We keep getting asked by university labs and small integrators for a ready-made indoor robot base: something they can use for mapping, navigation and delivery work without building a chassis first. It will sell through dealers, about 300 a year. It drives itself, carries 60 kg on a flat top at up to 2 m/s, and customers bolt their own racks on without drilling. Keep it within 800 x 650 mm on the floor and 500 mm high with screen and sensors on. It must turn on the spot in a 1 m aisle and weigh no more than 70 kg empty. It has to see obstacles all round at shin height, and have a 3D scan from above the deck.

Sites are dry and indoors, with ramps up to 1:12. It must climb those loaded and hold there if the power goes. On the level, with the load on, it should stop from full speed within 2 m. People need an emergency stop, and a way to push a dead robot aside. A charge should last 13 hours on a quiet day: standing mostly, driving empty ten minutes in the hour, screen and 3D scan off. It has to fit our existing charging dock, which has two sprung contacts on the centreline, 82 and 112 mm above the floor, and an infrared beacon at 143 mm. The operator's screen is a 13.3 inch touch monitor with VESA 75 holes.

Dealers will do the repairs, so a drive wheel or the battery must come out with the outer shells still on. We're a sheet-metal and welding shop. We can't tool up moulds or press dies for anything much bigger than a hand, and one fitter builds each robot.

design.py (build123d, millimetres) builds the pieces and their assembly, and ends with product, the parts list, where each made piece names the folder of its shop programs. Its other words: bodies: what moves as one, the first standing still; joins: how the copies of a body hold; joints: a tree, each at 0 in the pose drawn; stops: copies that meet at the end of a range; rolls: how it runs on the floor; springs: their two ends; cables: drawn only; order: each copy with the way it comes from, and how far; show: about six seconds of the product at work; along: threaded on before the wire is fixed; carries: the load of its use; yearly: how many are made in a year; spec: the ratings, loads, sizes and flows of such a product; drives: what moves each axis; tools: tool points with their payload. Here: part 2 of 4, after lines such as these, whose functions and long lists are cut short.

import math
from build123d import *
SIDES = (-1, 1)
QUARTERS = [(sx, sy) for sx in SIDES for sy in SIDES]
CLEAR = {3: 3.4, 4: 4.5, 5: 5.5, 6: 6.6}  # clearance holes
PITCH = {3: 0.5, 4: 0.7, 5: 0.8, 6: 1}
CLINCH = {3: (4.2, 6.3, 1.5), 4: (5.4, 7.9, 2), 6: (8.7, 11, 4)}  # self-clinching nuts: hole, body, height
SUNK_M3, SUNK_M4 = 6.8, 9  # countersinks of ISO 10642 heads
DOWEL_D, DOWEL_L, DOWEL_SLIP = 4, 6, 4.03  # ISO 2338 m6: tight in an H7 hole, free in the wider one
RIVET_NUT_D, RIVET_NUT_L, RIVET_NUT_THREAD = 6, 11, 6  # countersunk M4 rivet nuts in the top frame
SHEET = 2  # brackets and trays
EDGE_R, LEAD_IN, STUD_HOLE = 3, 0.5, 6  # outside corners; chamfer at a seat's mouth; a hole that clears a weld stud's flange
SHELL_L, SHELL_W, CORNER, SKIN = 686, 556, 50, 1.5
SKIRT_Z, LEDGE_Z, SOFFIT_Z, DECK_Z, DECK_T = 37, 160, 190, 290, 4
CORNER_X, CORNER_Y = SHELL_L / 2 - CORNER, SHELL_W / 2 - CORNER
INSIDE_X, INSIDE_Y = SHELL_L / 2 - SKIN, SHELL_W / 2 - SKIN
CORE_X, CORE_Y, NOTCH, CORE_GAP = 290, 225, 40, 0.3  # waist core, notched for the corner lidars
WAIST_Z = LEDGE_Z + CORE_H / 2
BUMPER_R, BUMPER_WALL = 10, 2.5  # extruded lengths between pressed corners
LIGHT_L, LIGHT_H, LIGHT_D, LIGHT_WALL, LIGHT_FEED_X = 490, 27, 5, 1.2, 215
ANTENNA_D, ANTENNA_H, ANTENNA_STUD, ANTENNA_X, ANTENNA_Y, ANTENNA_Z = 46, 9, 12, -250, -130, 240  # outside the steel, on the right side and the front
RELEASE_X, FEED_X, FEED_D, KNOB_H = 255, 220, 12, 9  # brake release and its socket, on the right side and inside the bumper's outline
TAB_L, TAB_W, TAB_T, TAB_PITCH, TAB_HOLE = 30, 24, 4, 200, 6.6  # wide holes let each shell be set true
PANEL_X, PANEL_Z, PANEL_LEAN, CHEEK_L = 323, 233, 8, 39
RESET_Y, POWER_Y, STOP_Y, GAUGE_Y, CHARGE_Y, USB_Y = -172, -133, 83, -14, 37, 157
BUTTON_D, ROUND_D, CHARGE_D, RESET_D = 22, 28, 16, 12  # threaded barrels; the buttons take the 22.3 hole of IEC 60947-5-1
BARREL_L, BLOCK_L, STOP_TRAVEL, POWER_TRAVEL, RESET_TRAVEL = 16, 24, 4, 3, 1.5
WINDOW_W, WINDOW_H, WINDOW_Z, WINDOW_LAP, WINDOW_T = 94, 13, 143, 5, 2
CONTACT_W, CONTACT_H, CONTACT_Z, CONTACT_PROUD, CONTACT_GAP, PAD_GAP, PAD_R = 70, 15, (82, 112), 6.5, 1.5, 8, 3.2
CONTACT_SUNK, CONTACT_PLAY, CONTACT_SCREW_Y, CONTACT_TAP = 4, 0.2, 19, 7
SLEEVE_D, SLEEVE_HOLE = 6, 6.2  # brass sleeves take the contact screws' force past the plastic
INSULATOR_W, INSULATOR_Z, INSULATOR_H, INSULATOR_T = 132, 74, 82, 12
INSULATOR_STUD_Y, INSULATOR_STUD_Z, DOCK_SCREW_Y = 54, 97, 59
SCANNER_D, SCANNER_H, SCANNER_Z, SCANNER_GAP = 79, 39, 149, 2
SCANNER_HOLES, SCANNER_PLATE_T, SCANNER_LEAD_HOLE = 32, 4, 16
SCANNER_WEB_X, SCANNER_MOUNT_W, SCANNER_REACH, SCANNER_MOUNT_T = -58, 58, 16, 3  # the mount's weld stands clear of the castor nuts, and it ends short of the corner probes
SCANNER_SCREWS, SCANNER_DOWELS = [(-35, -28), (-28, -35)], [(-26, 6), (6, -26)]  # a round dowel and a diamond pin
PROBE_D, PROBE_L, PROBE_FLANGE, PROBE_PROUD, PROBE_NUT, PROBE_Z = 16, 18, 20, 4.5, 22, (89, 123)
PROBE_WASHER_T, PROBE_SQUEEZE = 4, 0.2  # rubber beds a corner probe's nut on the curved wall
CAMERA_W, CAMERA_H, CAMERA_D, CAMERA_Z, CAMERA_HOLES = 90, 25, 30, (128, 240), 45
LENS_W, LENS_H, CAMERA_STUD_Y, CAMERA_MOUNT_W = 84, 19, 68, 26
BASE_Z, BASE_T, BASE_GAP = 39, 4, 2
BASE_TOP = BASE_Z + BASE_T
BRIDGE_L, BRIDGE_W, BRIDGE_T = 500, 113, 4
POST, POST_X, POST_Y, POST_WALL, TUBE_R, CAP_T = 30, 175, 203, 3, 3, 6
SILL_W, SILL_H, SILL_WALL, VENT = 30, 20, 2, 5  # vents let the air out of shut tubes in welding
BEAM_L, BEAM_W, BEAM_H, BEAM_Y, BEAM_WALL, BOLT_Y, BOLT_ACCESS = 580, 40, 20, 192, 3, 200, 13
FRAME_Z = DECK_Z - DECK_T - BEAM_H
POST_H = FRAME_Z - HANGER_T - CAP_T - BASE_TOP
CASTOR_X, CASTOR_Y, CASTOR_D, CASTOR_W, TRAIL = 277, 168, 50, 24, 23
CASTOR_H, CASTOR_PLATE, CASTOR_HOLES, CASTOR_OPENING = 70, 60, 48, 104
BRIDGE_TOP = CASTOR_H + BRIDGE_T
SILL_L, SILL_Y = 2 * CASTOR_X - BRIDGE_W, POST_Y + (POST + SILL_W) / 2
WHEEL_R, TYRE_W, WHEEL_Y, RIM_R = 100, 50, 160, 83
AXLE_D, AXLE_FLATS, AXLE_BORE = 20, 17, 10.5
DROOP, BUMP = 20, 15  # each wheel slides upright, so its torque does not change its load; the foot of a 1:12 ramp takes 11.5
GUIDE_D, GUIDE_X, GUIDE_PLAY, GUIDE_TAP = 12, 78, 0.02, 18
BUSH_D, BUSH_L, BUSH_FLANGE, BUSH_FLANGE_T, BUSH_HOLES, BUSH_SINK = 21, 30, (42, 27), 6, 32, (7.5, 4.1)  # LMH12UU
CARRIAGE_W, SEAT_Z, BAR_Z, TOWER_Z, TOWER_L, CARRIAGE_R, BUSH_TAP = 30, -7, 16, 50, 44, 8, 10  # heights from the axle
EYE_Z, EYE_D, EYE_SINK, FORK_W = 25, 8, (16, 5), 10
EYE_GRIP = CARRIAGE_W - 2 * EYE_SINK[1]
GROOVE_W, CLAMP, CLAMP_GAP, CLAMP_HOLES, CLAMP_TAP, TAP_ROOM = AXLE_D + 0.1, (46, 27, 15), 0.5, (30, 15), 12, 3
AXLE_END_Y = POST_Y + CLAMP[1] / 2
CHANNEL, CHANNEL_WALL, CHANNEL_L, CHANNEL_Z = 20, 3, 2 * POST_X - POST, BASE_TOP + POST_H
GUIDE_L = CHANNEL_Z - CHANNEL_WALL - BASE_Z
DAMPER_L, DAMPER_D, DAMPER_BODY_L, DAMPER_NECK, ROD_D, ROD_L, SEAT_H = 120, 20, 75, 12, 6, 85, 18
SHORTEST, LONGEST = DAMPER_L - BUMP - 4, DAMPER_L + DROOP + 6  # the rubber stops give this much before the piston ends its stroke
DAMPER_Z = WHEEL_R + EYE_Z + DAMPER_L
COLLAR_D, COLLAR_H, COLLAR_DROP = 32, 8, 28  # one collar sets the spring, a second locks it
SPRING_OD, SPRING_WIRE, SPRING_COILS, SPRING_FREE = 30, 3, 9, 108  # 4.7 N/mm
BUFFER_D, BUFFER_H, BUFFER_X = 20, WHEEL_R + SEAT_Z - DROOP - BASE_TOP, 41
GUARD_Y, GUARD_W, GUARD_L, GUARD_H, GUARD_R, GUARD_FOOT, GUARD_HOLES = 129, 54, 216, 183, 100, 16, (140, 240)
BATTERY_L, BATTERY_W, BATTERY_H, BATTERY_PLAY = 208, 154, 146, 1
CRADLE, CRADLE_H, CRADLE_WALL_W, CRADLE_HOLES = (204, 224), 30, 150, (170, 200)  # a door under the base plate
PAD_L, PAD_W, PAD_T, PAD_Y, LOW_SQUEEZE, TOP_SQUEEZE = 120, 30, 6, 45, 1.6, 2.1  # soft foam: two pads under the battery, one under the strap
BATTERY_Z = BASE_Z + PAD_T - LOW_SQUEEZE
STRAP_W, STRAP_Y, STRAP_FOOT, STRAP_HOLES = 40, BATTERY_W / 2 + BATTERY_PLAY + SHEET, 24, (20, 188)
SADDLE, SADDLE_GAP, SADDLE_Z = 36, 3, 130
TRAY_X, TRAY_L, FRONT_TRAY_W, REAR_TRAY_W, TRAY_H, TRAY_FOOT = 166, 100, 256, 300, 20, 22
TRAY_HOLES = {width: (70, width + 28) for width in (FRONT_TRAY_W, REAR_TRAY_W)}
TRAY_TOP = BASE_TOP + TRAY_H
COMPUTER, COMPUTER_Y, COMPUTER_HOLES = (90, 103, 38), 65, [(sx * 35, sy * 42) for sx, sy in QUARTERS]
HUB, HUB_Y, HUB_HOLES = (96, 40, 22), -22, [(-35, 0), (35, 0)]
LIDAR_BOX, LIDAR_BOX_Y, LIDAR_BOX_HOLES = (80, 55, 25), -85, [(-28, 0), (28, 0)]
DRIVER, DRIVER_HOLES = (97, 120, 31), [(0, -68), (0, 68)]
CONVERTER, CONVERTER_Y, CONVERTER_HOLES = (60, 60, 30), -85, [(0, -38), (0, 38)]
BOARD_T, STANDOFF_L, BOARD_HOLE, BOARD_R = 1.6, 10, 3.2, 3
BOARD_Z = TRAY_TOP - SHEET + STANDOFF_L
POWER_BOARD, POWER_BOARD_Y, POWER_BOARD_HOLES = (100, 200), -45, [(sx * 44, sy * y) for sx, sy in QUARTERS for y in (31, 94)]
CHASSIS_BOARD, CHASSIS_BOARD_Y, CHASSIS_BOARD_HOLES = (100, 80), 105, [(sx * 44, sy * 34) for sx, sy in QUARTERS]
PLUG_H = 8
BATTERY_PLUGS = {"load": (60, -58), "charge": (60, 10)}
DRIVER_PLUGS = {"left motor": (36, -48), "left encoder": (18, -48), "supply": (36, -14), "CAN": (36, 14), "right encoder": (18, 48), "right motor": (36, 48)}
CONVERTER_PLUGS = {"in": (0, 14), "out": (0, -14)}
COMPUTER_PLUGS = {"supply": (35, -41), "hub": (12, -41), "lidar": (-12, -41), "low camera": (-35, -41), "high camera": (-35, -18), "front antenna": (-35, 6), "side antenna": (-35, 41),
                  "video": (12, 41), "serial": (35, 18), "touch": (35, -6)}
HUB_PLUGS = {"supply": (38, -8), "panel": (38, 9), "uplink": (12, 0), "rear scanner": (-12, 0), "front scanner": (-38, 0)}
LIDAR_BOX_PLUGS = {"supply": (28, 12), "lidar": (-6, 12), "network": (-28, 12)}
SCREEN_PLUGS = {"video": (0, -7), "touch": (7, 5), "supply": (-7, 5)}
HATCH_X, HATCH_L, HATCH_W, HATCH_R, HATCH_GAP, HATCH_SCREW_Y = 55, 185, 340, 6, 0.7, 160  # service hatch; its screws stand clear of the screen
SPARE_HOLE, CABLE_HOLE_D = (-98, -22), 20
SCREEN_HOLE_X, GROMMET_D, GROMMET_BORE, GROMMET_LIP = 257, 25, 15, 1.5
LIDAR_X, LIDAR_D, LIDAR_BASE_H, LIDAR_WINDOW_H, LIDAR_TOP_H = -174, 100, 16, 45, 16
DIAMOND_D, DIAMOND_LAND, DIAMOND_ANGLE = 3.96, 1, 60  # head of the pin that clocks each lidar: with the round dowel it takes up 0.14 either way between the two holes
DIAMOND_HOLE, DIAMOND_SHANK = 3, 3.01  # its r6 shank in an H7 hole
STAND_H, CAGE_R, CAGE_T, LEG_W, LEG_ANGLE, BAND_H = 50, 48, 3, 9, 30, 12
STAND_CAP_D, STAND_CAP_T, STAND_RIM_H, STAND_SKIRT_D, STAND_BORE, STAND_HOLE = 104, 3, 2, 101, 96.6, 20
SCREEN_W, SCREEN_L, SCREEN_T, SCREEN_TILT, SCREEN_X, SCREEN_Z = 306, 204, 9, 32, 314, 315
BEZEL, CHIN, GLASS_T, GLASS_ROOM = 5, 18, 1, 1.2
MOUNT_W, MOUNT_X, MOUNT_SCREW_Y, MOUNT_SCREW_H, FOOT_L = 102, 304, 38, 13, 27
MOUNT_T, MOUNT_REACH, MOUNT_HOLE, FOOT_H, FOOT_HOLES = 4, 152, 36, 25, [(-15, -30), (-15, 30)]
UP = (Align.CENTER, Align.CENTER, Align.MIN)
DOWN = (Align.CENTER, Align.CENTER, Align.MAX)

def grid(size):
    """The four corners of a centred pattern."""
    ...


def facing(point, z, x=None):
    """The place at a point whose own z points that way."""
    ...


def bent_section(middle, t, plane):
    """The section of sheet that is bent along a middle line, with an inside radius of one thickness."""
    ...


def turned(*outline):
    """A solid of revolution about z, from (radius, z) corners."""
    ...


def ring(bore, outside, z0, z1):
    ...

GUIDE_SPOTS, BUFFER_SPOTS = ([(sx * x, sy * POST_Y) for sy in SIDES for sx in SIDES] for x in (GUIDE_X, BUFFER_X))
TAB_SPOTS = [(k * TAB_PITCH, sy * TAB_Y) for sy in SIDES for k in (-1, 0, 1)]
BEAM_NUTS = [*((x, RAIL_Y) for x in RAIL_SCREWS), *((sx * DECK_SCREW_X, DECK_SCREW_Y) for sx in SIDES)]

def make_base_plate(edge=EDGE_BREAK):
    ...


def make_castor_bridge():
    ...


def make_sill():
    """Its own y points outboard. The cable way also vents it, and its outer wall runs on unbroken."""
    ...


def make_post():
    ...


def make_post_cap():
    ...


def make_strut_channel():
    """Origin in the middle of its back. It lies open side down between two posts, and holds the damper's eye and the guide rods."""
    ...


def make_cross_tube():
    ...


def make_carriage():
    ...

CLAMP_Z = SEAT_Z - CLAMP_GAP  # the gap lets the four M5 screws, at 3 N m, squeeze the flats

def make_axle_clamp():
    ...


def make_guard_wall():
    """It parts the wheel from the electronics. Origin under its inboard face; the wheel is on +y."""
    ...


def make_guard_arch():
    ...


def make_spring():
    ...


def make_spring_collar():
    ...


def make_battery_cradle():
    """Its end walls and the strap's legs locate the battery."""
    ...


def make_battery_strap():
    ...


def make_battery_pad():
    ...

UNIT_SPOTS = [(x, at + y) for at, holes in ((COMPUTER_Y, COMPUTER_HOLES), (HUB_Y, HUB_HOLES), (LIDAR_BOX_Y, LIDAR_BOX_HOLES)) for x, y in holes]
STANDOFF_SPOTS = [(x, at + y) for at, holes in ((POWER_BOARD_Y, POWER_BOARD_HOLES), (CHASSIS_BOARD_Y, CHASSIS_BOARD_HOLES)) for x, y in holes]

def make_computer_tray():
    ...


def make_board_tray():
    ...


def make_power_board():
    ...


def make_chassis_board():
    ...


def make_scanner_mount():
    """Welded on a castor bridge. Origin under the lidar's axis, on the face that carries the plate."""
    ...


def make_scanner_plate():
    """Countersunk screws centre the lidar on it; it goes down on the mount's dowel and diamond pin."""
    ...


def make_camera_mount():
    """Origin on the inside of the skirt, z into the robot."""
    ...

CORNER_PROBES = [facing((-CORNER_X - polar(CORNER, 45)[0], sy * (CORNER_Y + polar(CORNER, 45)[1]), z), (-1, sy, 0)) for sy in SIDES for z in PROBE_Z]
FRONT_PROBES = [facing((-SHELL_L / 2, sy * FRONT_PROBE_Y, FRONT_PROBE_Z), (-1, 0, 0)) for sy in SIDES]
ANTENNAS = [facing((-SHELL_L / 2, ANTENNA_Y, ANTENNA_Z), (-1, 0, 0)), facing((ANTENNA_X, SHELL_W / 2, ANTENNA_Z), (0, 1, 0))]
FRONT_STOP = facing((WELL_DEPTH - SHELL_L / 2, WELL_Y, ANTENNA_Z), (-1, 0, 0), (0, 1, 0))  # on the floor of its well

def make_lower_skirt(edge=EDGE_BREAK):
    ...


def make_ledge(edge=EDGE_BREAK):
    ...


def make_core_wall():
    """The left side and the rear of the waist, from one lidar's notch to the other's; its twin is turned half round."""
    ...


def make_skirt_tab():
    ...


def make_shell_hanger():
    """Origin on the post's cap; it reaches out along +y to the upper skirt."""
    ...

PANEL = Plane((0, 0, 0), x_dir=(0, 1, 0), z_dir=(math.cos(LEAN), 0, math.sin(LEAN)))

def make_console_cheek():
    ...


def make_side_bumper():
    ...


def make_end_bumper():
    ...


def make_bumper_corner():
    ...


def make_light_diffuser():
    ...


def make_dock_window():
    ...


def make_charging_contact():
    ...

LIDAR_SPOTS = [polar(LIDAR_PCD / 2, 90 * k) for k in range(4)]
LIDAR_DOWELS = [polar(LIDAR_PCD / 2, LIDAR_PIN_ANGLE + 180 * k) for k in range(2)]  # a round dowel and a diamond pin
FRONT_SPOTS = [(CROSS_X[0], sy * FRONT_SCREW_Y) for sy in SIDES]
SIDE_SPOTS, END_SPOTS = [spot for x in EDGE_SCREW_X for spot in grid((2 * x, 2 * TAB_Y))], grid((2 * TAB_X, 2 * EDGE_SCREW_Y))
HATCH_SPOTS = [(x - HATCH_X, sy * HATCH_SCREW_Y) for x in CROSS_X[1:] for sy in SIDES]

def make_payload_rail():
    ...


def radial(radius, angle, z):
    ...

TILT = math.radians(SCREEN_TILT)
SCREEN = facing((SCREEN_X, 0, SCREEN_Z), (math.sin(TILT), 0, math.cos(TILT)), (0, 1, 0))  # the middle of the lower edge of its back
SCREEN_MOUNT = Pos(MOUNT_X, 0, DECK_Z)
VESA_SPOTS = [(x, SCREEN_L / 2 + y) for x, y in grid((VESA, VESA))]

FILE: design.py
def make_screen_bracket():
    """Origin on the deck, under its outer face."""
    back = SCREEN_MOUNT.inverse() * SCREEN
    tip = (back * Pos(0, MOUNT_REACH, -MOUNT_T / 2)).position
    knee = tip.Z - (-MOUNT_T / 2 - tip.X) * math.tan(TILT)
    with BuildPart() as bracket:
        extrude(bent_section([(-MOUNT_T / 2, LEAD_IN), (-MOUNT_T / 2, knee), (tip.X, tip.Z)], MOUNT_T, Plane.XZ), MOUNT_W / 2, both=True)
        fillet(bracket.edges().filter_by(Axis((0, 0, 0), Plane(back).z_dir)).group_by(Axis.Z)[-1], 6)
        with Locations(*(back * Pos(x, y) for x, y in VESA_SPOTS)):
            Hole(CLEAR[4] / 2, 2 * MOUNT_T)
        with Locations(back * Pos(0, SCREEN_L / 2)):
            Hole(MOUNT_HOLE / 2, 2 * MOUNT_T)
        with Locations(*(facing((0, sy * MOUNT_SCREW_Y, MOUNT_SCREW_H), (1, 0, 0)) for sy in SIDES)):
            Hole(CLEAR[4] / 2, 2 * MOUNT_T)
    return bracket.part


# ---------------------------------------------------------------- bought units

# Hub motor, z along the axle toward the carriage
FLATS_FROM, AXLE_END = POST_Y - CARRIAGE_W / 2 - WHEEL_Y, AXLE_END_Y - WHEEL_Y
BEARING_OD, BEARING_W, BEARING_Z, STATOR_R, STATOR_W, POLES = 42, 12, 10, 74, 24, 27  # two 6004-2RS
YOKE_R, CARRIER_T, COVER_Z = 52, 4, TYRE_W / 2 - 7
CARRIER_Z = STATOR_W / 2 - CARRIER_T  # flush with the stack's outboard face, which leaves the rest of the bore to the brake's magnet
# Its brake lies inside the stator. It is drawn released; without current, springs in the magnet press the armature on the lining with 800 N.
BRAKE_D, COIL_D, COIL_H, ARMATURE_T, AIR_GAP = (60, 103), (71, 95), 16, 4, 0.15  # the lining may wear until the gap is 0.2


def make_hub_axle():
    with BuildPart() as axle:
        with Locations((0, 0, -BEARING_Z - BEARING_W)):
            Cylinder(AXLE_D / 2, AXLE_END + BEARING_Z + BEARING_W, align=UP)
        chamfer(axle.edges().filter_by(GeomType.CIRCLE), LEAD_IN)
        Cylinder(AXLE_D / 2 + 3, 2 * BEARING_Z)
        with Locations(*((0, sy * (AXLE_FLATS + AXLE_D) / 2, FLATS_FROM) for sy in SIDES)):
            Box(AXLE_D, AXLE_D, CARRIAGE_W, align=UP, mode=Mode.SUBTRACT)
        Cylinder(AXLE_BORE / 2, AXLE_END, align=UP, mode=Mode.SUBTRACT)  # the leads leave through this bore
    return axle.part


def make_hub_stator():
    with BuildPart() as stator:
        with BuildSketch():
            Circle(STATOR_R)
            Circle(YOKE_R, mode=Mode.SUBTRACT)
            with PolarLocations(STATOR_R - 8, POLES):
                Rectangle(20, 3, mode=Mode.SUBTRACT)
        extrude(amount=STATOR_W / 2, both=True)
        with Locations((0, 0, CARRIER_Z)):
            Cylinder(YOKE_R + 1, CARRIER_T, align=UP)
            Cylinder(BRAKE_D[0] / 2, CARRIER_T, align=DOWN)  # centres the brake's magnet
        with Locations((0, 0, BEARING_Z - 1)):  # dished round the rotor's bearing boss
            Cone(BEARING_OD / 2 + 6, BEARING_OD / 2 + 7, CARRIER_T, align=UP, mode=Mode.SUBTRACT)
        Cylinder(AXLE_D, BEARING_Z)
        Hole(AXLE_D / 2 + 3)
    return stator.part


def make_hub_encoder():
    """Hall and encoder board on the stator's carrier."""
    return ring(2 * AXLE_D + 20, 2 * (STATOR_R - 30), STATOR_W / 2, STATOR_W / 2 + BOARD_T)


def make_brake_coil():
    return ring(*COIL_D, -STATOR_W / 2, COIL_H - STATOR_W / 2)


def make_brake_magnet():
    coil = make_brake_coil()
    with BuildPart() as magnet:
        add(ring(*BRAKE_D, -STATOR_W / 2, CARRIER_Z))
        add(coil, mode=Mode.SUBTRACT)
    return magnet.part


def make_brake_armature():
    return ring(*BRAKE_D, -STATOR_W / 2 - ARMATURE_T, -STATOR_W / 2)


def make_brake_lining():
    """Bonded on the inboard cover."""
    return ring(*BRAKE_D, -COVER_Z, -STATOR_W / 2 - ARMATURE_T - AIR_GAP)


def make_hub_rotor():
    """Magnet ring between two covers; the inboard cover is closed."""
    w, seat, top = TYRE_W / 2, BEARING_OD / 2, BEARING_Z + BEARING_W
    inside = [(seat, BEARING_Z), (seat + 5, BEARING_Z), (seat + 8, COVER_Z), (RIM_R - 5, COVER_Z), (RIM_R - 5, STATOR_W / 2), (STATOR_R + 0.6, STATOR_W / 2)]
    outside = [(seat + 8, w), (seat + 12, w - 3), (RIM_R - 8, w - 3), (RIM_R - 5, w - 1), (RIM_R, w - 1)]
    flip = lambda points: [(r, -z) for r, z in points]
    return turned((AXLE_D / 2 + 0.5, w), *outside, *flip(outside[::-1]), (0, -w), (0, -top - 1), (seat - 3, -top - 1), (seat - 3, -top), (seat, -top),
                  *flip(inside), *inside[::-1], (seat, top), (seat - 3, top), (seat - 3, top + 1), (AXLE_D / 2 + 0.5, top + 1))


def make_hub_tyre():
    w = TYRE_W / 2
    with BuildPart() as tyre:
        with BuildSketch(Plane.XZ) as section:
            with BuildLine():
                Polyline((WHEEL_R - 7, -w), (RIM_R, -w), (RIM_R, w), (WHEEL_R - 7, w))
                ThreePointArc((WHEEL_R - 7, w), (WHEEL_R, 0), (WHEEL_R - 7, -w))
            make_face()
            fillet(section.vertices().filter_by(lambda v: v.X > RIM_R + 1), 6)
            with Locations((WHEEL_R, -w / 3), (WHEEL_R, w / 3)):
                Rectangle(6, 2.5, mode=Mode.SUBTRACT)  # tread grooves
        revolve(axis=Axis.Z)
    return tyre.part


def make_bearing_inner():
    return ring(AXLE_D, 27, 0, BEARING_W)


def make_bearing_outer():
    return turned((13.55, 0.3), (17.5, 0.3), (17.5, 0), (BEARING_OD / 2, 0), (BEARING_OD / 2, BEARING_W), (17.5, BEARING_W), (17.5, BEARING_W - 0.3), (13.55, BEARING_W - 0.3))


# Coil-over damper, each part from its own eye along z
EYE_R, EYE_NECK, EYE_PLAY, PISTON_D, PISTON_H = 7, 9, 0.5, 14, 5
GLAND = DAMPER_BODY_L - (LONGEST - ROD_L + PISTON_H)


def make_damper_body():
    with BuildPart() as body:
        Cylinder(EYE_R, CHANNEL - 2 * CHANNEL_WALL - EYE_PLAY, rotation=(90, 0, 0))
        chamfer(body.edges().filter_by(GeomType.CIRCLE), 1)  # the collars pass over this eye
        Cylinder(EYE_NECK / 2, DAMPER_NECK, align=DOWN)
        with Locations((0, 0, -DAMPER_NECK)):
            Cylinder(DAMPER_D / 2, DAMPER_BODY_L - DAMPER_NECK, align=DOWN)
        with Locations((0, 0, GLAND - DAMPER_BODY_L)):
            Cylinder(PISTON_D / 2 + 0.05, LONGEST - SHORTEST + PISTON_H, align=UP, mode=Mode.SUBTRACT)
            Cylinder(ROD_D / 2 + 0.05, GLAND, align=DOWN, mode=Mode.SUBTRACT)
        Cylinder(EYE_D / 2 + 0.02, CHANNEL, rotation=(90, 0, 0), mode=Mode.SUBTRACT)
    return body.part


def make_damper_rod():
    with BuildPart() as rod:
        Cylinder(EYE_R, FORK_W - EYE_PLAY, rotation=(90, 0, 0))
        Cylinder(EYE_NECK / 2, SEAT_H, align=UP)
        Cylinder(ROD_D / 2, ROD_L, align=UP)
        with Locations((0, 0, SEAT_H)):
            Cylinder(SPRING_OD / 2 + 0.5, 3, align=DOWN)
        with Locations((0, 0, ROD_L)):
            Cylinder(PISTON_D / 2, PISTON_H, align=DOWN)
        Cylinder(EYE_D / 2 + 0.02, EYE_GRIP, rotation=(90, 0, 0), mode=Mode.SUBTRACT)
    return rod.part


def make_bump_stop():
    return ring(ROD_D, SPRING_OD - 2 * SPRING_WIRE - 2.4, SEAT_H, DAMPER_L - BUMP - DAMPER_BODY_L)  # it also centres the spring


def make_droop_buffer():
    return turned((3, 0), (BUFFER_D / 2, 0), (BUFFER_D / 2, BUFFER_H - 1), (BUFFER_D / 2 - 1, BUFFER_H), (0, BUFFER_H), (0, 8), (3, 8))


def make_guide_rod():
    with BuildPart() as rod:
        Cylinder((GUIDE_D - GUIDE_PLAY) / 2, GUIDE_L, align=UP)
        chamfer(rod.edges().filter_by(GeomType.CIRCLE), LEAD_IN)
        with Locations((0, 0, GUIDE_L)):
            Hole(6 / 2, GUIDE_TAP)
    return rod.part


def make_ball_bush():
    """Origin under its flange."""
    with BuildPart() as bush:
        Cylinder((BUSH_D - GUIDE_PLAY) / 2, BUSH_L - BUSH_FLANGE_T, align=DOWN)
        chamfer(bush.edges().group_by(Axis.Z)[0], LEAD_IN)
        with BuildSketch():
            Circle(BUSH_FLANGE[0] / 2)
            Rectangle(2 * BUSH_FLANGE[0], BUSH_FLANGE[1], mode=Mode.INTERSECT)
        extrude(amount=BUSH_FLANGE_T)
        Hole((GUIDE_D + GUIDE_PLAY) / 2)  # over the balls, which are not drawn
        with Locations(*((sx * BUSH_HOLES / 2, 0, BUSH_FLANGE_T) for sx in SIDES)):
            CounterBoreHole(CLEAR[4] / 2, BUSH_SINK[0] / 2, BUSH_SINK[1])
    return bush.part


# Swivel castor, from the top of its plate; the wheel trails toward +x
CASTOR_AXLE = (TRAIL, 0, CASTOR_D / 2 - CASTOR_H)
CASTOR_SHEET, CASTOR_RACE, CASTOR_CROWN, CASTOR_FORK = 2, 40, -10, 26


def make_castor_plate():
    with BuildPart() as plate:
        with BuildSketch():
            RectangleRounded(CASTOR_PLATE, CASTOR_PLATE, 5)
        extrude(amount=-CASTOR_SHEET)
        with Locations(*grid((CASTOR_HOLES,) * 2)):
            Hole(CLEAR[6] / 2)
        add(turned((0, -1), (14, -1), (14, -2), (18, -5.9), (4, -5.9), (4, -12.1), (6, -12.1), (4, -14), (0, -14)))  # upper race and king pin
    return plate.part


def make_castor_fork():
    leg = (CASTOR_FORK + CASTOR_SHEET) / 2
    with BuildPart() as fork:
        extrude(bent_section([(-leg, -CASTOR_H), (-leg, CASTOR_CROWN - 1), (leg, CASTOR_CROWN - 1), (leg, -CASTOR_H)], CASTOR_SHEET, Plane.YZ), CASTOR_D, both=True)
        with BuildSketch(Plane.XZ):
            Polygon((-CASTOR_RACE / 2, CASTOR_CROWN), (-CASTOR_RACE / 2, CASTOR_CROWN - 8), (TRAIL - 5, CASTOR_AXLE[2] - 6), (TRAIL + 7, CASTOR_AXLE[2] - 3), (CASTOR_RACE / 2, CASTOR_CROWN), align=None)
            with Locations((TRAIL, CASTOR_AXLE[2])):
                Circle(8)
        extrude(amount=CASTOR_D, both=True, mode=Mode.INTERSECT)
        with Locations((0, 0, CASTOR_CROWN)):  # lower race
            Cone(CASTOR_RACE / 2 - 0.5, 18, 4, align=UP)
        Hole(4.05)
        with Locations(facing(CASTOR_AXLE, (0, 1, 0))):
            Cylinder(3, CASTOR_FORK + 2 * CASTOR_SHEET)
        with BuildSketch(*(Plane((TRAIL, sy * (leg + CASTOR_SHEET / 2), CASTOR_AXLE[2]), z_dir=(0, sy, 0)) for sy in SIDES)):
            RegularPolygon(5, 6, major_radius=False)  # head and nut of the axle bolt
        extrude(amount=3.5)
    return fork.part


def make_castor_wheel():
    with BuildPart() as wheel:
        Cylinder(CASTOR_D / 2, CASTOR_W)
        fillet(wheel.edges().filter_by(GeomType.CIRCLE), 9)
        Cylinder(7, CASTOR_FORK - 0.4)
        Hole(3.05)
    return wheel.part


def housing(size, plugs, tapped=(), ears=()):
    """A boxed unit on z = 0 with its plugs on top, held by M3 screws from below or by ears."""
    with BuildPart() as unit:
        with BuildSketch():
            RectangleRounded(size[0], size[1], 3)
        extrude(amount=size[2])
        with Locations(*((x, y, size[2]) for x, y in plugs.values())):
            Box(13, 11, PLUG_H, align=UP)
            with Locations((0, 5.5, 0)):
                Box(4, 2, PLUG_H - 2, align=UP)  # key and latch
        for x, y in tapped:
            with Locations((x, y)):
                Cylinder(3 / 2, 6, align=UP, mode=Mode.SUBTRACT)
        if ears:
            with BuildSketch():
                RectangleRounded(*(max(size[k], 2 * max(p[k] for p in ears) + 14) for k in (0, 1)), 3)
                with Locations(*ears):
                    Circle(CLEAR[4] / 2, mode=Mode.SUBTRACT)
            extrude(amount=SHEET)
    return unit.part


def finned(unit, height, count, length, across):
    """Cooling fins, cut down into the top of a housing."""
    with BuildPart() as part:
        add(unit)
        with Locations((across, 0, height)):
            with GridLocations(5, 0, count, 1):
                Box(2.5, length, 10, align=DOWN, mode=Mode.SUBTRACT)
    return part.part


def make_battery():
    return housing((BATTERY_L, BATTERY_W, BATTERY_H), BATTERY_PLUGS)


def make_motor_driver():
    return finned(housing(DRIVER, DRIVER_PLUGS, ears=DRIVER_HOLES), DRIVER[2], 10, DRIVER[1], -18)


def make_converter():
    return housing(CONVERTER, CONVERTER_PLUGS, ears=CONVERTER_HOLES)


def make_computer():
    return finned(housing(COMPUTER, COMPUTER_PLUGS, COMPUTER_HOLES), COMPUTER[2], 10, 60, 0)


def make_usb_hub():
    return housing(HUB, HUB_PLUGS, HUB_HOLES)


def make_lidar_box():
    return housing(LIDAR_BOX, LIDAR_BOX_PLUGS, LIDAR_BOX_HOLES)


def make_cable_saddle():
    with BuildPart() as saddle:
        with BuildSketch(Plane.YZ):
            RectangleRounded(SADDLE + 4, SADDLE + 4, 6, align=(Align.CENTER, Align.MIN))
            with Locations((0, 2)):
                RectangleRounded(SADDLE, SADDLE, 4, align=(Align.CENTER, Align.MIN), mode=Mode.SUBTRACT)
                Rectangle(SADDLE_GAP, 2 * SADDLE, align=(Align.CENTER, Align.MIN), mode=Mode.SUBTRACT)  # cables are pressed in here
        extrude(amount=4, both=True)
        Box(25, 25, 1.5, align=UP)  # adhesive base
    return saddle.part


def make_corner_lidar():
    with BuildPart() as lidar:
        Cylinder(SCANNER_D / 2, SCANNER_H, align=UP)
        chamfer(lidar.edges().filter_by(GeomType.CIRCLE), 1)
        Cylinder(5, 6, align=DOWN)  # plug
        with Locations(*grid((SCANNER_HOLES,) * 2)):
            Cylinder(3 / 2, 7, align=UP, mode=Mode.SUBTRACT)
    return lidar.part


def make_lidar_base():
    with BuildPart() as base:
        Cylinder(LIDAR_D / 2 - 0.5, LIDAR_BASE_H, align=UP)
        with Locations(radial(LIDAR_D / 2 - 4, 0, LIDAR_BASE_H / 2)):  # flat for the side socket
            Box(LIDAR_BASE_H, LIDAR_BASE_H, 4, align=UP)
        Cylinder(6, 5, align=DOWN)  # plug of the data lead
        with Locations(*LIDAR_SPOTS):
            Cylinder(4 / 2, 7, align=UP, mode=Mode.SUBTRACT)
        with Locations(*LIDAR_DOWELS):
            Cylinder(DOWEL_SLIP / 2, DOWEL_L, align=UP, mode=Mode.SUBTRACT)
    return base.part


def make_lidar_socket():
    return turned((0, 0), (7, 0), (7, 4), (6, 4), (6, 12), (4, 12), (4, 6), (0, 6))


def make_lidar_window():
    with BuildPart() as window:
        Cylinder(LIDAR_D / 2, LIDAR_WINDOW_H, align=UP)
    return window.part


def make_lidar_top():
    with BuildPart() as top:
        Cylinder(LIDAR_D / 2 - 0.5, LIDAR_TOP_H, align=UP)
        fillet(top.edges().group_by(Axis.Z)[-1], 2)
    return top.part


def make_depth_camera():
    """Origin on the inside of the skirt, z into the robot."""
    with BuildPart() as camera:
        with BuildSketch():
            RectangleRounded(CAMERA_W, CAMERA_H, 8)
        extrude(amount=CAMERA_D)
        with BuildSketch():
            SlotOverall(LENS_W, LENS_H)
        extrude(amount=-SKIN)
        with Locations(*((x, 0, -SKIN) for x in (-28, -8, 10, 28))):
            Cylinder(4.5, 0.8, align=UP, mode=Mode.SUBTRACT)  # lenses and projector
        with Locations((0, 0, CAMERA_D)):
            Box(10, 6, PLUG_H, align=UP)
            with Locations(*((sx * CAMERA_HOLES / 2, 0) for sx in SIDES)):
                Hole(3 / 2, 6)
    return camera.part


def make_ultrasonic_probe():
    r = PROBE_FLANGE / 2
    return turned((0, -PROBE_L), (PROBE_D / 2, -PROBE_L), (PROBE_D / 2, 0), (r, 0), (r, PROBE_PROUD - 1.5), (r - 1.5, PROBE_PROUD), (r - 3, PROBE_PROUD), (r - 3, PROBE_PROUD - 0.5), (0, PROBE_PROUD - 0.5))


def make_probe_washer():
    return ring(PROBE_D, PROBE_NUT, 0, PROBE_WASHER_T)


def panel_nut(d):
    """The ring nut of a panel fitting, below z = 0."""
    with BuildPart() as nut:
        Cylinder(d / 2 + 3, 4, align=DOWN)
        Hole(d / 2)
        with PolarLocations(d / 2 + 3, 6, 30):
            Hole(1)
    return nut.part


def make_screen():
    with BuildPart() as screen:
        with BuildSketch():
            RectangleRounded(SCREEN_W, SCREEN_L, 2, align=(Align.CENTER, Align.MIN))
        extrude(amount=SCREEN_T)
        with Locations((0, CHIN - GLASS_ROOM, SCREEN_T)):
            Box(SCREEN_W - 2 * (BEZEL - GLASS_ROOM), SCREEN_L - CHIN - BEZEL + 2 * GLASS_ROOM, GLASS_T, align=(Align.CENTER, Align.MIN, Align.MAX), mode=Mode.SUBTRACT)
        with Locations(*VESA_SPOTS):
            Cylinder(4 / 2, 6, align=UP, mode=Mode.SUBTRACT)
        with Locations(*((x, SCREEN_L / 2 + y) for x, y in SCREEN_PLUGS.values())):
            Box(12, 7, PLUG_H, align=DOWN)  # mini HDMI, USB and supply plugs
    return screen.part


def make_screen_glass():
    with BuildPart() as glass:
        Box(SCREEN_W - 2 * BEZEL, SCREEN_L - CHIN - BEZEL, GLASS_T, align=(Align.CENTER, Align.MIN, Align.MAX))
    return glass.part


# Panel fittings: the panel's face is z = 0
def button_body(height, bore):
    r = BUTTON_D / 2
    return turned((0, -BARREL_L), (r, -BARREL_L), (r, 0), (14.5, 0), (14.5, height - 1), (13.5, height), (bore / 2, height), (bore / 2, -4), (0, -4))


def make_stop_body():
    return button_body(3, 16.2)


def make_stop_head():
    with BuildPart() as head:
        add(turned((0, STOP_TRAVEL - 4), (8, STOP_TRAVEL - 4), (8, 3 + STOP_TRAVEL), (15.5, 3 + STOP_TRAVEL), (15.5, 17), (20, 17), (20, 22), (0, 23)))
        fillet(head.edges().filter_by(GeomType.CIRCLE).group_by(SortBy.RADIUS)[-1], 1.5)
    return head.part


def make_power_body():
    return button_body(13, 18.2)


def make_power_cap():
    return turned((0, POWER_TRAVEL - 4), (9, POWER_TRAVEL - 4), (9, 13 + POWER_TRAVEL), (11, 13 + POWER_TRAVEL), (11, 17), (0, 17.5))


def make_contact_block():
    with BuildPart() as block:
        Box(26, 26, 6, align=DOWN)
        Box(22, 12, BLOCK_L, align=DOWN)
    return block.part


def round_insert(openings):
    with BuildPart() as insert:
        Cylinder(33 / 2, 2, align=UP)
        fillet(insert.edges().group_by(Axis.Z)[-1], 1)
        Cylinder(ROUND_D / 2, BARREL_L + 8, align=DOWN)
        for w, h, y, deep in openings:
            with Locations((0, y, 2)):
                Box(w, h, deep, align=DOWN, mode=Mode.SUBTRACT)
    return insert.part


GAUGE_GLASS, GAUGE_LIP = (18, 18, 0.6), 0.5


def make_battery_gauge():
    with BuildPart() as gauge:
        add(round_insert([(*(side - 2 * GAUGE_LIP for side in GAUGE_GLASS[:2]), 0, GAUGE_LIP)]))
        with Locations((0, 0, 2 - GAUGE_LIP)):  # the glass lies behind the bezel's lip
            Box(*GAUGE_GLASS, align=DOWN, mode=Mode.SUBTRACT)
    return gauge.part


def make_gauge_glass():
    with BuildPart() as glass:
        Box(*GAUGE_GLASS, align=DOWN)
    return glass.part


def make_usb_socket():
    return round_insert([(13, 6, -5, 10), (9, 3.2, 4, 7)])  # USB-A and USB-C


def make_charge_socket():
    r = CHARGE_D / 2
    with BuildPart() as socket:
        add(turned((0, -BARREL_L), (r, -BARREL_L), (r, 0), (10.5, 0), (10.5, 5), (9, 6), (9, 15), (7, 15), (7, 4), (0, 4)))
        with PolarLocations(3.5, 3):
            Cylinder(1, 12, align=UP)
    return socket.part


def make_reset_body():
    r = RESET_D / 2
    return turned((0, -BARREL_L), (r, -BARREL_L), (r, 0), (7.5, 0), (7.5, 2), (6.5, 3), (4.1, 3), (4.1, -4), (0, -4))


def make_reset_cap():
    return turned((0, RESET_TRAVEL - 4), (4, RESET_TRAVEL - 4), (4, 2.8), (0, 3))


def make_release_body():
    return button_body(3, 16.2)


def make_release_knob():
    with BuildPart() as knob:
        add(turned((0, -4), (8, -4), (8, 3.2), (12, 3.2), (12, 4), (0, 4)))
        with BuildSketch(Plane.XY.offset(4)):
            SlotOverall(23, 6)  # grip
        extrude(amount=KNOB_H - 4)
    return knob.part


def make_feed_socket():
    r = FEED_D / 2
    return turned((0, -BARREL_L), (r, -BARREL_L), (r, 0), (7, 0), (7, 2), (2.9, 2), (2.9, -8), (1, -8), (1, 0), (0, 0))


def make_led_strip():
    with BuildPart() as strip:
        Box(LIGHT_L - 10, 10, 0.6, align=UP)
        with GridLocations(20, 0, 24, 1):
            Box(5, 5, 2, align=UP)
    return strip.part


def make_grommet():
    hole, flange, bore, lip = CABLE_HOLE_D / 2, GROMMET_D / 2, GROMMET_BORE / 2, GROMMET_LIP
    barb = [(hole, -DECK_T), (hole + 0.7, -DECK_T), (hole - 1, -DECK_T - 2 * lip), (bore, -DECK_T - 2 * lip)]
    return turned((bore, lip - 0.5), (bore + 0.5, lip), (flange - 1, lip), (flange, 0), (hole, 0), *barb)


def make_antenna():
    """Origin on the outside of the skirt, which is its ground plane; the lead leaves through the stud."""
    with BuildPart() as antenna:
        Cylinder(ANTENNA_D / 2, ANTENNA_H, align=UP)
        fillet(antenna.edges().group_by(Axis.Z)[-1], 5)
        Cylinder(ANTENNA_STUD / 2, BARREL_L, align=DOWN)
    return antenna.part


# ---------------------------------------------------------------- standard parts

KEY = {3: 2, 4: 2.5, 6: 4}


def with_socket(screw, top, flats, deep):
    with BuildPart() as part:
        add(screw)
        with BuildSketch(Plane.XY.offset(top)):
            RegularPolygon(flats / 2, 6, major_radius=False)
        extrude(amount=-deep, mode=Mode.SUBTRACT)
    return part.part


def shank(d, length):
    return (0, -length), (0.4 * d, -length), (d / 2, 0.1 * d - length)

def cap_screw(d, length):
    r = {4: 3.5, 5: 4.25, 6: 5}[d]
    return with_socket(turned(*shank(d, length), (d / 2, 0), (r, 0), (r, 0.9 * d), (0.9 * r, d), (0, d)), d, d - 1, 0.55 * d)


def button_screw(d, length):
    r, h = {3: 2.85, 4: 3.8, 6: 5.25}[d], 0.55 * d
    with BuildPart() as screw:
        with BuildSketch(Plane.XZ):
            with BuildLine():
                Polyline((0.45 * r, h), (0, h), *shank(d, length), (d / 2, 0), (r, 0), (r, 0.15 * h))
                RadiusArc((r, 0.15 * h), (0.45 * r, h), -1.2 * r)
            make_face()
        revolve(axis=Axis.Z)
    return with_socket(screw.part, h, KEY[d], 0.6 * h)


def sunk_screw(d, length):
    r = 1.12 * d
    return with_socket(turned(*shank(d, length), (d / 2, d / 2 - r), (r, 0), (0, 0)), 0, KEY[d], 0.45 * d)


SHOULDER_PLAY = 0.04


def shoulder_screw(d, length, m, thread, head, high, key):
    """ISO 7379; the shoulder ends on z = 0."""
    r = (d - SHOULDER_PLAY) / 2
    return with_socket(turned(*shank(m, thread), (m / 2, -2.6), (0.39 * m, -2.6), (0.39 * m, 0), (r - 0.3, 0), (r, 0.3), (r, length), (head / 2, length),
                              (head / 2, length + high - 0.5), (head / 2 - 0.5, length + high), (0, length + high)), length + high, key, 0.6 * high)


def lock_nut(d):
    flats, hexagon, high = {4: (7, 3.2, 5), 6: (10, 5.2, 7)}[d]
    with BuildPart() as nut:
        with BuildSketch():
            RegularPolygon(flats / 2, 6, major_radius=False)
        extrude(amount=hexagon)
        with Locations((0, 0, hexagon)):
            Cone(0.47 * flats, 0.4 * flats, high - hexagon, align=UP)
        Hole(d / 2)
    return nut.part


WASHER, CONTACT_WASHER = {4: (4.3, 12, 1.6), 6: (6.4, 12, 1.6)}, (4.3, 9, 0.8)


def washer(bore, outside, t):
    return ring(bore, outside, 0, t)


def make_dowel():
    with BuildPart() as dowel:
        Cylinder(DOWEL_D / 2, DOWEL_L, align=UP)
        chamfer(dowel.edges().filter_by(GeomType.CIRCLE), 0.4)
    return dowel.part


def make_diamond_pin():
    """Pressed in up to its head, with x toward the round dowel; the head bears only on two lands, across that line."""
    lead_in = 0.4
    tip = DIAMOND_D / 2 * math.cos(math.asin(DIAMOND_LAND / DIAMOND_D)) + DIAMOND_LAND / 2 / math.tan(math.radians(DIAMOND_ANGLE / 2))
    waist = tip * math.tan(math.radians(DIAMOND_ANGLE / 2))
    with BuildPart() as pin:
        with Locations((0, 0, STAND_CAP_T)):
            Cylinder(DIAMOND_D / 2, DOWEL_L - STAND_CAP_T, align=UP)
        chamfer(pin.edges().group_by(Axis.Z)[-1], lead_in)
        with BuildSketch():
            Polygon((waist, 0), (0, tip), (-waist, 0), (0, -tip), align=None)
        extrude(amount=DOWEL_L, mode=Mode.INTERSECT)
        Cylinder(DIAMOND_SHANK / 2, STAND_CAP_T, align=UP)
        chamfer(pin.edges().group_by(Axis.Z)[0], lead_in)
    return pin.part


def clinch_nut(d):
    hole, body, high = CLINCH[d]
    return turned((d / 2, -0.9), (hole / 2, -0.9), (hole / 2, 0), (body / 2, 0), (body / 2, high), (d / 2, high))


def make_rivet_nut():
    """The collar that setting folds out under the wall is left off"""
    r, neck = RIVET_NUT_D / 2, RIVET_NUT_THREAD - RIVET_NUT_L
    return turned((2.35, 0), (SUNK_M4 / 2, 0), (r, r - SUNK_M4 / 2), (r, 0.4 - RIVET_NUT_L), (r - 0.4, -RIVET_NUT_L), (2, -RIVET_NUT_L), (2, neck), (2.35, neck))


def make_contact_sleeve():
    return ring(4.3, SLEEVE_D, 0, INSULATOR_T - CONTACT_SUNK)


def make_standoff():
    return ring(3, CLINCH[3][0], 0, STANDOFF_L)


DOCK_STUD_L, CAMERA_STUD_L = 20, 10


def weld_stud(length):
    with BuildPart() as stud:
        Cylinder(5.5 / 2, 1, align=UP)  # flange
        chamfer(stud.edges().group_by(Axis.Z)[-1], 0.25)
        Cylinder(3.54 / 2, 2, align=UP)  # run-out of the thread
        with Locations((0, 0, 2)):
            Cylinder(4 / 2, length - 2, align=UP)
        chamfer(stud.edges().group_by(Axis.Z)[-1], 0.6 * PITCH[4])
    return stud.part


TERMINAL_T, TERMINAL_L = 0.8, 18


def make_ring_terminal():
    with BuildPart() as terminal:
        Cylinder(4.25, TERMINAL_T, align=UP)
        Box(9, 3.4, TERMINAL_T, align=(Align.MIN, Align.CENTER, Align.MIN))
        Hole(4.3 / 2)
        with BuildSketch(Plane.YZ.offset(7)):
            with Locations((0, 2.5)):
                Circle(2.4)
        extrude(amount=TERMINAL_L - 7)
    return terminal.part


# ---------------------------------------------------------------- places

X, Y, Z = Vector(1, 0, 0), Vector(0, 1, 0), Vector(0, 0, 1)
FLIP, HALF_TURN = Rot(180, 0, 0), Rot(0, 0, 180)


def outward(x, y, z, side):
    """On that side, with its own z pointing outboard and its own y upright."""
    return facing((x, side * y, z), side * Y, X)


def on(place, spots, z=0, flip=False):
    """Places at spots on another place, for screws that go down its z, or up it."""
    return [place * Pos(x, y, z) * (FLIP if flip else Pos()) for x, y in spots]


def diamond(place, dowel, pin):
    """The place of a diamond pin, with its own x toward the round dowel."""
    return place * facing(pin, Z, Vector(dowel) - Vector(pin))


def on_panel(y, z=0):
    return Pos(PANEL_X, y, PANEL_Z) * Location(PANEL) * Pos(0, 0, z)


ENDS = [HALF_TURN, Pos()]  # front left, rear right
POSTS = [Pos(sx * POST_X, sy * POST_Y, BASE_TOP) for sx, sy in QUARTERS]
CASTORS = [Pos(sx * CASTOR_X, sy * CASTOR_Y, CASTOR_H) for sx, sy in QUARTERS]
POST_TOPS = [p * Pos(0, 0, POST_H) * Rot(0, 0, 90 - 90 * sy) for p, (_, sy) in zip(POSTS, QUARTERS)]  # their own y points outboard
BOLT_SEATS = on(Pos(), grid((2 * POST_X, 2 * BOLT_Y)), FRAME_Z + BEAM_WALL)
CARRIAGES = [Pos(0, s * POST_Y, WHEEL_R) for s in SIDES]
BUSHES = [p for c in CARRIAGES for z, flip in ((SEAT_Z, True), (TOWER_Z, False)) for p in on(c, [(sx * GUIDE_X, 0) for sx in SIDES], z, flip)]
CLAMPS = [c * Pos(0, 0, CLAMP_Z) * FLIP for c in CARRIAGES]
GUARDS = [end * Pos(0, GUARD_Y, BASE_TOP) for end in ENDS]
HUBS = [outward(0, WHEEL_Y, WHEEL_R, s) for s in SIDES]
BEARINGS = [hub * Pos(0, 0, z) for hub in HUBS for z in (-BEARING_Z - BEARING_W, BEARING_Z)]
LOW_EYES, HIGH_EYES = ([Pos(0, s * POST_Y, z) for s in SIDES] for z in (WHEEL_R + EYE_Z, DAMPER_Z))
LOW_PINS = [outward(0, POST_Y + EYE_GRIP / 2, WHEEL_R + EYE_Z, s) * FLIP for s in SIDES]  # heads inboard, clear of the wheel
HIGH_PINS = [outward(0, POST_Y - CHANNEL / 2, DAMPER_Z, s) for s in SIDES]
SCANNERS = [end * Pos(CORNER_X, CORNER_Y, SCANNER_Z) for end in ENDS]
SCANNER_SEATS = [s * Pos(0, 0, -SCANNER_PLATE_T) for s in SCANNERS]
CAMERAS = [facing((-INSIDE_X, 0, z), X, Y) for z in CAMERA_Z]
INSULATOR = facing((INSIDE_X - INSULATOR_T, 0, INSULATOR_Z), X, Y)
CONTACT_SPOTS = [(sx * CONTACT_SCREW_Y, z - INSULATOR_Z) for z in CONTACT_Z for sx in SIDES]
CONTACT_SEATS = [INSULATOR * Pos(x, y, -TERMINAL_T * (x > 0)) * FLIP for x, y in CONTACT_SPOTS]
STUD_SPOTS = [(sx * CAMERA_STUD_Y, 0) for sx in SIDES]
STUDS = [*(facing((INSIDE_X, sy * INSULATOR_STUD_Y, INSULATOR_STUD_Z), -X) for sy in SIDES), *(p for camera in CAMERAS for p in on(camera, STUD_SPOTS))]
STUD_GRIPS = [INSULATOR_T] * 2 + [SHEET] * 4
PROBES = CORNER_PROBES + FRONT_PROBES
PROBE_GRIPS = [SKIN + PROBE_WASHER_T - PROBE_SQUEEZE] * len(CORNER_PROBES) + [SKIN] * len(FRONT_PROBES)
SADDLES = [*(outward(0, GUARD_Y, SADDLE_Z, s) * FLIP for s in SIDES), *(facing((sx * (POST_X + POST / 2), sy * POST_Y, WHEEL_R), sx * X, Y) for sx, sy in QUARTERS)]
FRAME_NUTS = [*((x, s * y) for s in SIDES for x, y in BEAM_NUTS), *((HATCH_X + x, y) for x, y in HATCH_SPOTS), *FRONT_SPOTS]
RIM_Z = DECK_Z - DECK_T - TAB_T
TABS = [*on(Pos(), TAB_SPOTS, BASE_TOP), *on(Pos(), SIDE_SPOTS, RIM_Z), *(p * Rot(0, 0, 90) for p in on(Pos(), END_SPOTS, RIM_Z))]
LIGHTS = [facing((0, s * CORE_Y, WAIST_Z), s * Y, X) for s in SIDES]
FRONT_TRAY, REAR_TRAY = (Pos(sx * TRAY_X, 0, BASE_TOP) for sx in SIDES)
AT_COMPUTER, AT_HUB, AT_LIDAR_BOX = (Pos(-TRAY_X, y, TRAY_TOP) for y in (COMPUTER_Y, HUB_Y, LIDAR_BOX_Y))
AT_POWER_BOARD, AT_CHASSIS_BOARD = (Pos(TRAY_X, y, BOARD_Z) for y in (POWER_BOARD_Y, CHASSIS_BOARD_Y))
AT_DOCK_BOARD = INSULATOR * Pos(0, WINDOW_Z - INSULATOR_Z, -BOARD_T)
AT_DRIVER, AT_CONVERTER, AT_BATTERY = Pos(-CASTOR_X, 0, BRIDGE_TOP), Pos(CASTOR_X, CONVERTER_Y, BRIDGE_TOP), Pos(0, 0, BATTERY_Z)
STAND = Pos(LIDAR_X, 0, DECK_Z)
STAND_CAP, LIDAR = STAND * Pos(0, 0, STAND_H - STAND_CAP_T), STAND * Pos(0, 0, STAND_H)
SCANNER_PIN_SEATS = [s * Pos(0, 0, -SCANNER_MOUNT_T) for s in SCANNER_SEATS]
DIAMONDS = [diamond(STAND_CAP, *LIDAR_DOWELS), *(diamond(s, *SCANNER_DOWELS) for s in SCANNER_PIN_SEATS)]
STOPS = [*(on_panel(s * STOP_Y) for s in SIDES), FRONT_STOP]

if __name__ == "__main__":
    bridge, sill, post, post_cap, channel, cross_tube = make_castor_bridge(), make_sill(), make_post(), make_post_cap(), make_strut_channel(), make_cross_tube()
    castor_plate, castor_fork, castor_wheel = make_castor_plate(), make_castor_fork(), make_castor_wheel()
    carriage, clamp, bush, guide, buffer, guard_wall, guard_arch = make_carriage(), make_axle_clamp(), make_ball_bush(), make_guide_rod(), make_droop_buffer(), make_guard_wall(), make_guard_arch()
    magnet, coil, armature, lining = make_brake_magnet(), make_brake_coil(), make_brake_armature(), make_brake_lining()
    axle, stator, encoder, rotor, tyre, inner, outer = make_hub_axle(), make_hub_stator(), make_hub_encoder(), make_hub_rotor(), make_hub_tyre(), make_bearing_inner(), make_bearing_outer()
    damper, rod, bump_stop, spring, collar = make_damper_body(), make_damper_rod(), make_bump_stop(), make_spring(), make_spring_collar()
    pad, saddle, standoff, dowel, probe_washer, antenna_nut = make_battery_pad(), make_cable_saddle(), make_standoff(), make_dowel(), make_probe_washer(), panel_nut(ANTENNA_STUD)
    scanner, scanner_mount, scanner_plate, diamond_pin = make_corner_lidar(), make_scanner_mount(), make_scanner_plate(), make_diamond_pin()
    core_wall, tab, hanger, cheek, dock_stud, camera_stud = make_core_wall(), make_skirt_tab(), make_shell_hanger(), make_console_cheek(), weld_stud(DOCK_STUD_L), weld_stud(CAMERA_STUD_L)
    side_bumper, end_bumper, bumper_corner, strip, diffuser, antenna = make_side_bumper(), make_end_bumper(), make_bumper_corner(), make_led_strip(), make_light_diffuser(), make_antenna()
    contact, terminal, probe, camera, camera_mount, rail = make_charging_contact(), make_ring_terminal(), make_ultrasonic_probe(), make_depth_camera(), make_camera_mount(), make_payload_rail()
    stop_body, stop_head, block, button_nut, round_nut, probe_nut = make_stop_body(), make_stop_head(), make_contact_block(), panel_nut(BUTTON_D), panel_nut(ROUND_D), panel_nut(PROBE_D)
    m3x6, m3x8, m3x10, m4x6, m4x8, m4x10, m4x20, m6x10, m6x12, m6x16 = (button_screw(*size) for size in ((3, 6), (3, 8), (3, 10), (4, 6), (4, 8), (4, 10), (4, 20), (6, 10), (6, 12), (6, 16)))
    cap_m4x10, cap_m4x14, cap_m5x25, cap_m6x16, sunk_m3x8, sunk_m4x10, sunk_m4x16 = cap_screw(4, 10), cap_screw(4, 14), cap_screw(5, 25), cap_screw(6, 16), sunk_screw(3, 8), sunk_screw(4, 10), sunk_screw(4, 16)
    low_eye_screw, eye_screw = (shoulder_screw(EYE_D, grip, 6, 11, 13, 5.5, 4) for grip in (EYE_GRIP, CHANNEL))
    nuts, washers, clinch = {d: lock_nut(d) for d in WASHER}, {d: washer(*WASHER[d]) for d in WASHER}, {d: clinch_nut(d) for d in CLINCH}
    rivet_nut, sleeve, contact_washer, grommet, bumper_z = make_rivet_nut(), make_contact_sleeve(), washer(*CONTACT_WASHER), make_grommet(), SKIRT_Z + BUMPER_R

    assembly = Compound(children=[
        Pos(0, 0, BASE_Z) * make_base_plate(),  # Base plate-1
        *[end * Pos(CASTOR_X, 0, BASE_TOP) * bridge for end in ENDS],  # Castor bridge
        *[end * Pos(0, SILL_Y, BASE_TOP + SILL_H / 2) * sill for end in ENDS],  # Sill
        *[p * post for p in POSTS],  # Post
        *[p * post_cap for p in POST_TOPS],  # Post cap
        *[Pos(0, s * POST_Y, CHANNEL_Z) * FLIP * channel for s in SIDES],  # Strut channel
        *[s * scanner_mount for s in SCANNER_SEATS],  # Scanner mount
        *[p * clinch[6] for c in CASTORS for p in on(c, grid((CASTOR_HOLES,) * 2), BRIDGE_T)],  # Castor nut
        *[c * castor_plate for c in CASTORS],  # Castor plate
        *[c * castor_fork for c in CASTORS],  # Castor fork
        *[c * facing(CASTOR_AXLE, Y) * castor_wheel for c in CASTORS],  # Castor wheel
        *[p * m6x12 for c in CASTORS for p in on(c, grid((CASTOR_HOLES,) * 2), -CASTOR_SHEET, True)],  # Castor screw
        *[p * buffer for p in on(Pos(), BUFFER_SPOTS, BASE_TOP)],  # Droop buffer
        *[p * m6x10 for p in on(Pos(), BUFFER_SPOTS, BASE_Z, True)],  # Buffer screw
        *[p * guide for p in on(Pos(), GUIDE_SPOTS, BASE_Z)],  # Guide rod
        *[p * m6x16 for p in on(Pos(), GUIDE_SPOTS, CHANNEL_Z)],  # Rod screw
        *[c * carriage for c in CARRIAGES],  # Carriage
        *[p * bush for p in BUSHES],  # Ball bush
        *[p * Pos(k * BUSH_HOLES / 2, 0, BUSH_FLANGE_T - BUSH_SINK[1]) * cap_m4x10 for p in BUSHES for k in SIDES],  # Bush screw
        *[c * clamp for c in CLAMPS],  # Axle clamp
        *[p * cap_m5x25 for c in CLAMPS for p in on(c, grid(CLAMP_HOLES), CLAMP[2])],  # Clamp screw
        *[h * axle for h in HUBS],  # Hub axle
        *[h * stator for h in HUBS],  # Hub stator
        *[h * encoder for h in HUBS],  # Hub encoder
        *[h * magnet for h in HUBS],  # Brake magnet
        *[h * coil for h in HUBS],  # Brake coil
        *[h * armature for h in HUBS],  # Brake armature
        *[h * lining for h in HUBS],  # Brake lining
        *[b * inner for b in BEARINGS],  # Hub bearing inner
        *[b * outer for b in BEARINGS],  # Hub bearing outer
        *[h * rotor for h in HUBS],  # Hub rotor
        *[h * tyre for h in HUBS],  # Tyre
        *[g * guard_wall for g in GUARDS],  # Guard wall
        *[g * Pos(0, SHEET) * guard_arch for g in GUARDS],  # Guard arch
        *[p * m4x6 for p in on(Pos(), grid(GUARD_HOLES), BASE_TOP + SHEET)],  # Guard screw
        *[e * damper for e in HIGH_EYES],  # Damper body
        *[e * rod for e in LOW_EYES],  # Damper rod
        *[e * bump_stop for e in LOW_EYES],  # Bump stop
        *[e * Pos(0, 0, SEAT_H) * spring for e in LOW_EYES],  # Spring
        *[e * Pos(0, 0, k * COLLAR_H - COLLAR_DROP) * collar for e in HIGH_EYES for k in (0, 1)],  # Spring collar
        *[p * low_eye_screw for p in LOW_PINS],  # Low eye screw
        *[p * eye_screw for p in HIGH_PINS],  # Eye screw
        *[p * FLIP * washers[6] for p in LOW_PINS + HIGH_PINS],  # Eye washer
        *[p * FLIP * Pos(0, 0, WASHER[6][2]) * nuts[6] for p in LOW_PINS + HIGH_PINS],  # Eye nut
        Pos(0, 0, BASE_Z - SHEET) * make_battery_cradle(),  # Battery cradle-1
        *[p * m4x6 for p in on(Pos(), grid(CRADLE_HOLES), BASE_Z - SHEET, True)],  # Cradle screw
        *[Pos(0, s * PAD_Y, BASE_Z) * pad for s in SIDES],  # Battery pad
        AT_BATTERY * Pos(0, 0, BATTERY_H - TOP_SQUEEZE) * Rot(0, 0, 90) * pad,  # Battery pad-3
        AT_BATTERY * make_battery(),  # Battery-1
        Pos(0, 0, BASE_Z) * make_battery_strap(),  # Battery strap-1
        *[p * clinch[4] for p in on(Pos(), grid(STRAP_HOLES), BASE_Z + SHEET)],  # Strap nut
        *[p * m4x8 for p in on(Pos(), grid(STRAP_HOLES), BASE_Z - SHEET, True)],  # Strap screw
        *[p * saddle for p in SADDLES],  # Cable saddle
        FRONT_TRAY * make_computer_tray(),  # Computer tray-1
        AT_COMPUTER * make_computer(),  # Computer-1
        AT_HUB * make_usb_hub(),  # USB hub-1
        AT_LIDAR_BOX * make_lidar_box(),  # Lidar box-1
        *[p * m3x6 for p in on(FRONT_TRAY, UNIT_SPOTS, TRAY_H - SHEET, True)],  # Unit screw
        REAR_TRAY * make_board_tray(),  # Board tray-1
        *[p * standoff for p in on(REAR_TRAY, STANDOFF_SPOTS, TRAY_H - SHEET)],  # Standoff
        AT_POWER_BOARD * make_power_board(),  # Power board-1
        AT_CHASSIS_BOARD * make_chassis_board(),  # Chassis board-1
        *[p * m3x6 for p in on(Pos(TRAY_X, 0), STANDOFF_SPOTS, BOARD_Z + BOARD_T)],  # Board screw
        *[p * m4x6 for t, holes in zip((FRONT_TRAY, REAR_TRAY), TRAY_HOLES.values()) for p in on(t, grid(holes), SHEET)],  # Tray screw
        AT_DRIVER * make_motor_driver(),  # Motor driver-1
        AT_CONVERTER * make_converter(),  # Converter-1
        *[p * m4x6 for p in on(AT_DRIVER, DRIVER_HOLES, SHEET) + on(AT_CONVERTER, CONVERTER_HOLES, SHEET)],  # Bridge screw
        *[s * Pos(*SCANNER_DOWELS[0]) * dowel for s in SCANNER_PIN_SEATS],  # Scanner dowel
        *[s * scanner_plate for s in SCANNER_SEATS],  # Scanner plate
        *[s * scanner for s in SCANNERS],  # Corner lidar
        *[p * sunk_m3x8 for s in SCANNER_SEATS for p in on(s, grid((SCANNER_HOLES,) * 2), 0, True)],  # Scanner screw
        *[p * m3x8 for s in SCANNERS for p in on(s, SCANNER_SCREWS)],  # Mount screw
        Pos(0, 0, SKIRT_Z) * make_lower_skirt(),  # Lower skirt-1
        Pos(0, 0, LEDGE_Z - SKIN) * make_ledge(),  # Ledge-1
        *[end * Pos(0, 0, LEDGE_Z) * core_wall for end in ENDS],  # Core wall
        *[p * tab for p in TABS],  # Skirt tab
        *[p * washers[4] for p in on(Pos(), TAB_SPOTS, BASE_Z, True)],  # Skirt washer
        *[p * m4x10 for p in on(Pos(), TAB_SPOTS, BASE_Z - WASHER[4][2], True)],  # Skirt screw
        *[facing((0, s * SHELL_W / 2, bumper_z), X, s * Y) * side_bumper for s in SIDES],  # Side bumper
        *[facing((s * SHELL_L / 2, 0, bumper_z), Y, s * X) * end_bumper for s in SIDES],  # End bumper
        *[Pos(sx * CORNER_X, sy * CORNER_Y, bumper_z) * Rot(0, 0, math.degrees(math.atan2(sy, sx)) - 45) * bumper_corner for sx, sy in QUARTERS],  # Bumper corner
        *[p * strip for p in LIGHTS],  # LED strip
        *[p * diffuser for p in LIGHTS],  # Light diffuser
        *[p * antenna for p in ANTENNAS],  # Antenna
        *[p * Pos(0, 0, -SKIN) * antenna_nut for p in ANTENNAS],  # Antenna nut
        *[p * probe for p in PROBES],  # Ultrasonic probe
        *[p * Pos(0, 0, -grip) * probe_washer for p, grip in zip(CORNER_PROBES, PROBE_GRIPS)],  # Probe washer
        *[p * Pos(0, 0, -grip) * probe_nut for p, grip in zip(PROBES, PROBE_GRIPS)],  # Probe nut
        *[p * dock_stud for p in STUDS[:2]],  # Weld stud
        *[p * camera_stud for p in STUDS[2:]],  # Short weld stud
        *[p * Pos(0, 0, grip) * washers[4] for p, grip in zip(STUDS, STUD_GRIPS)],  # Stud washer
        *[p * Pos(0, 0, grip + WASHER[4][2]) * nuts[4] for p, grip in zip(STUDS, STUD_GRIPS)],  # Stud nut
        *[c * camera for c in CAMERAS],  # Depth camera
        *[c * camera_mount for c in CAMERAS],  # Camera mount
        *[c * Pos(sx * CAMERA_HOLES / 2, 0, CAMERA_D + SHEET) * m3x6 for c in CAMERAS for sx in SIDES],  # Camera screw
        facing((INSIDE_X - WINDOW_T, 0, WINDOW_Z), X, Y) * make_dock_window(),  # Dock window-1
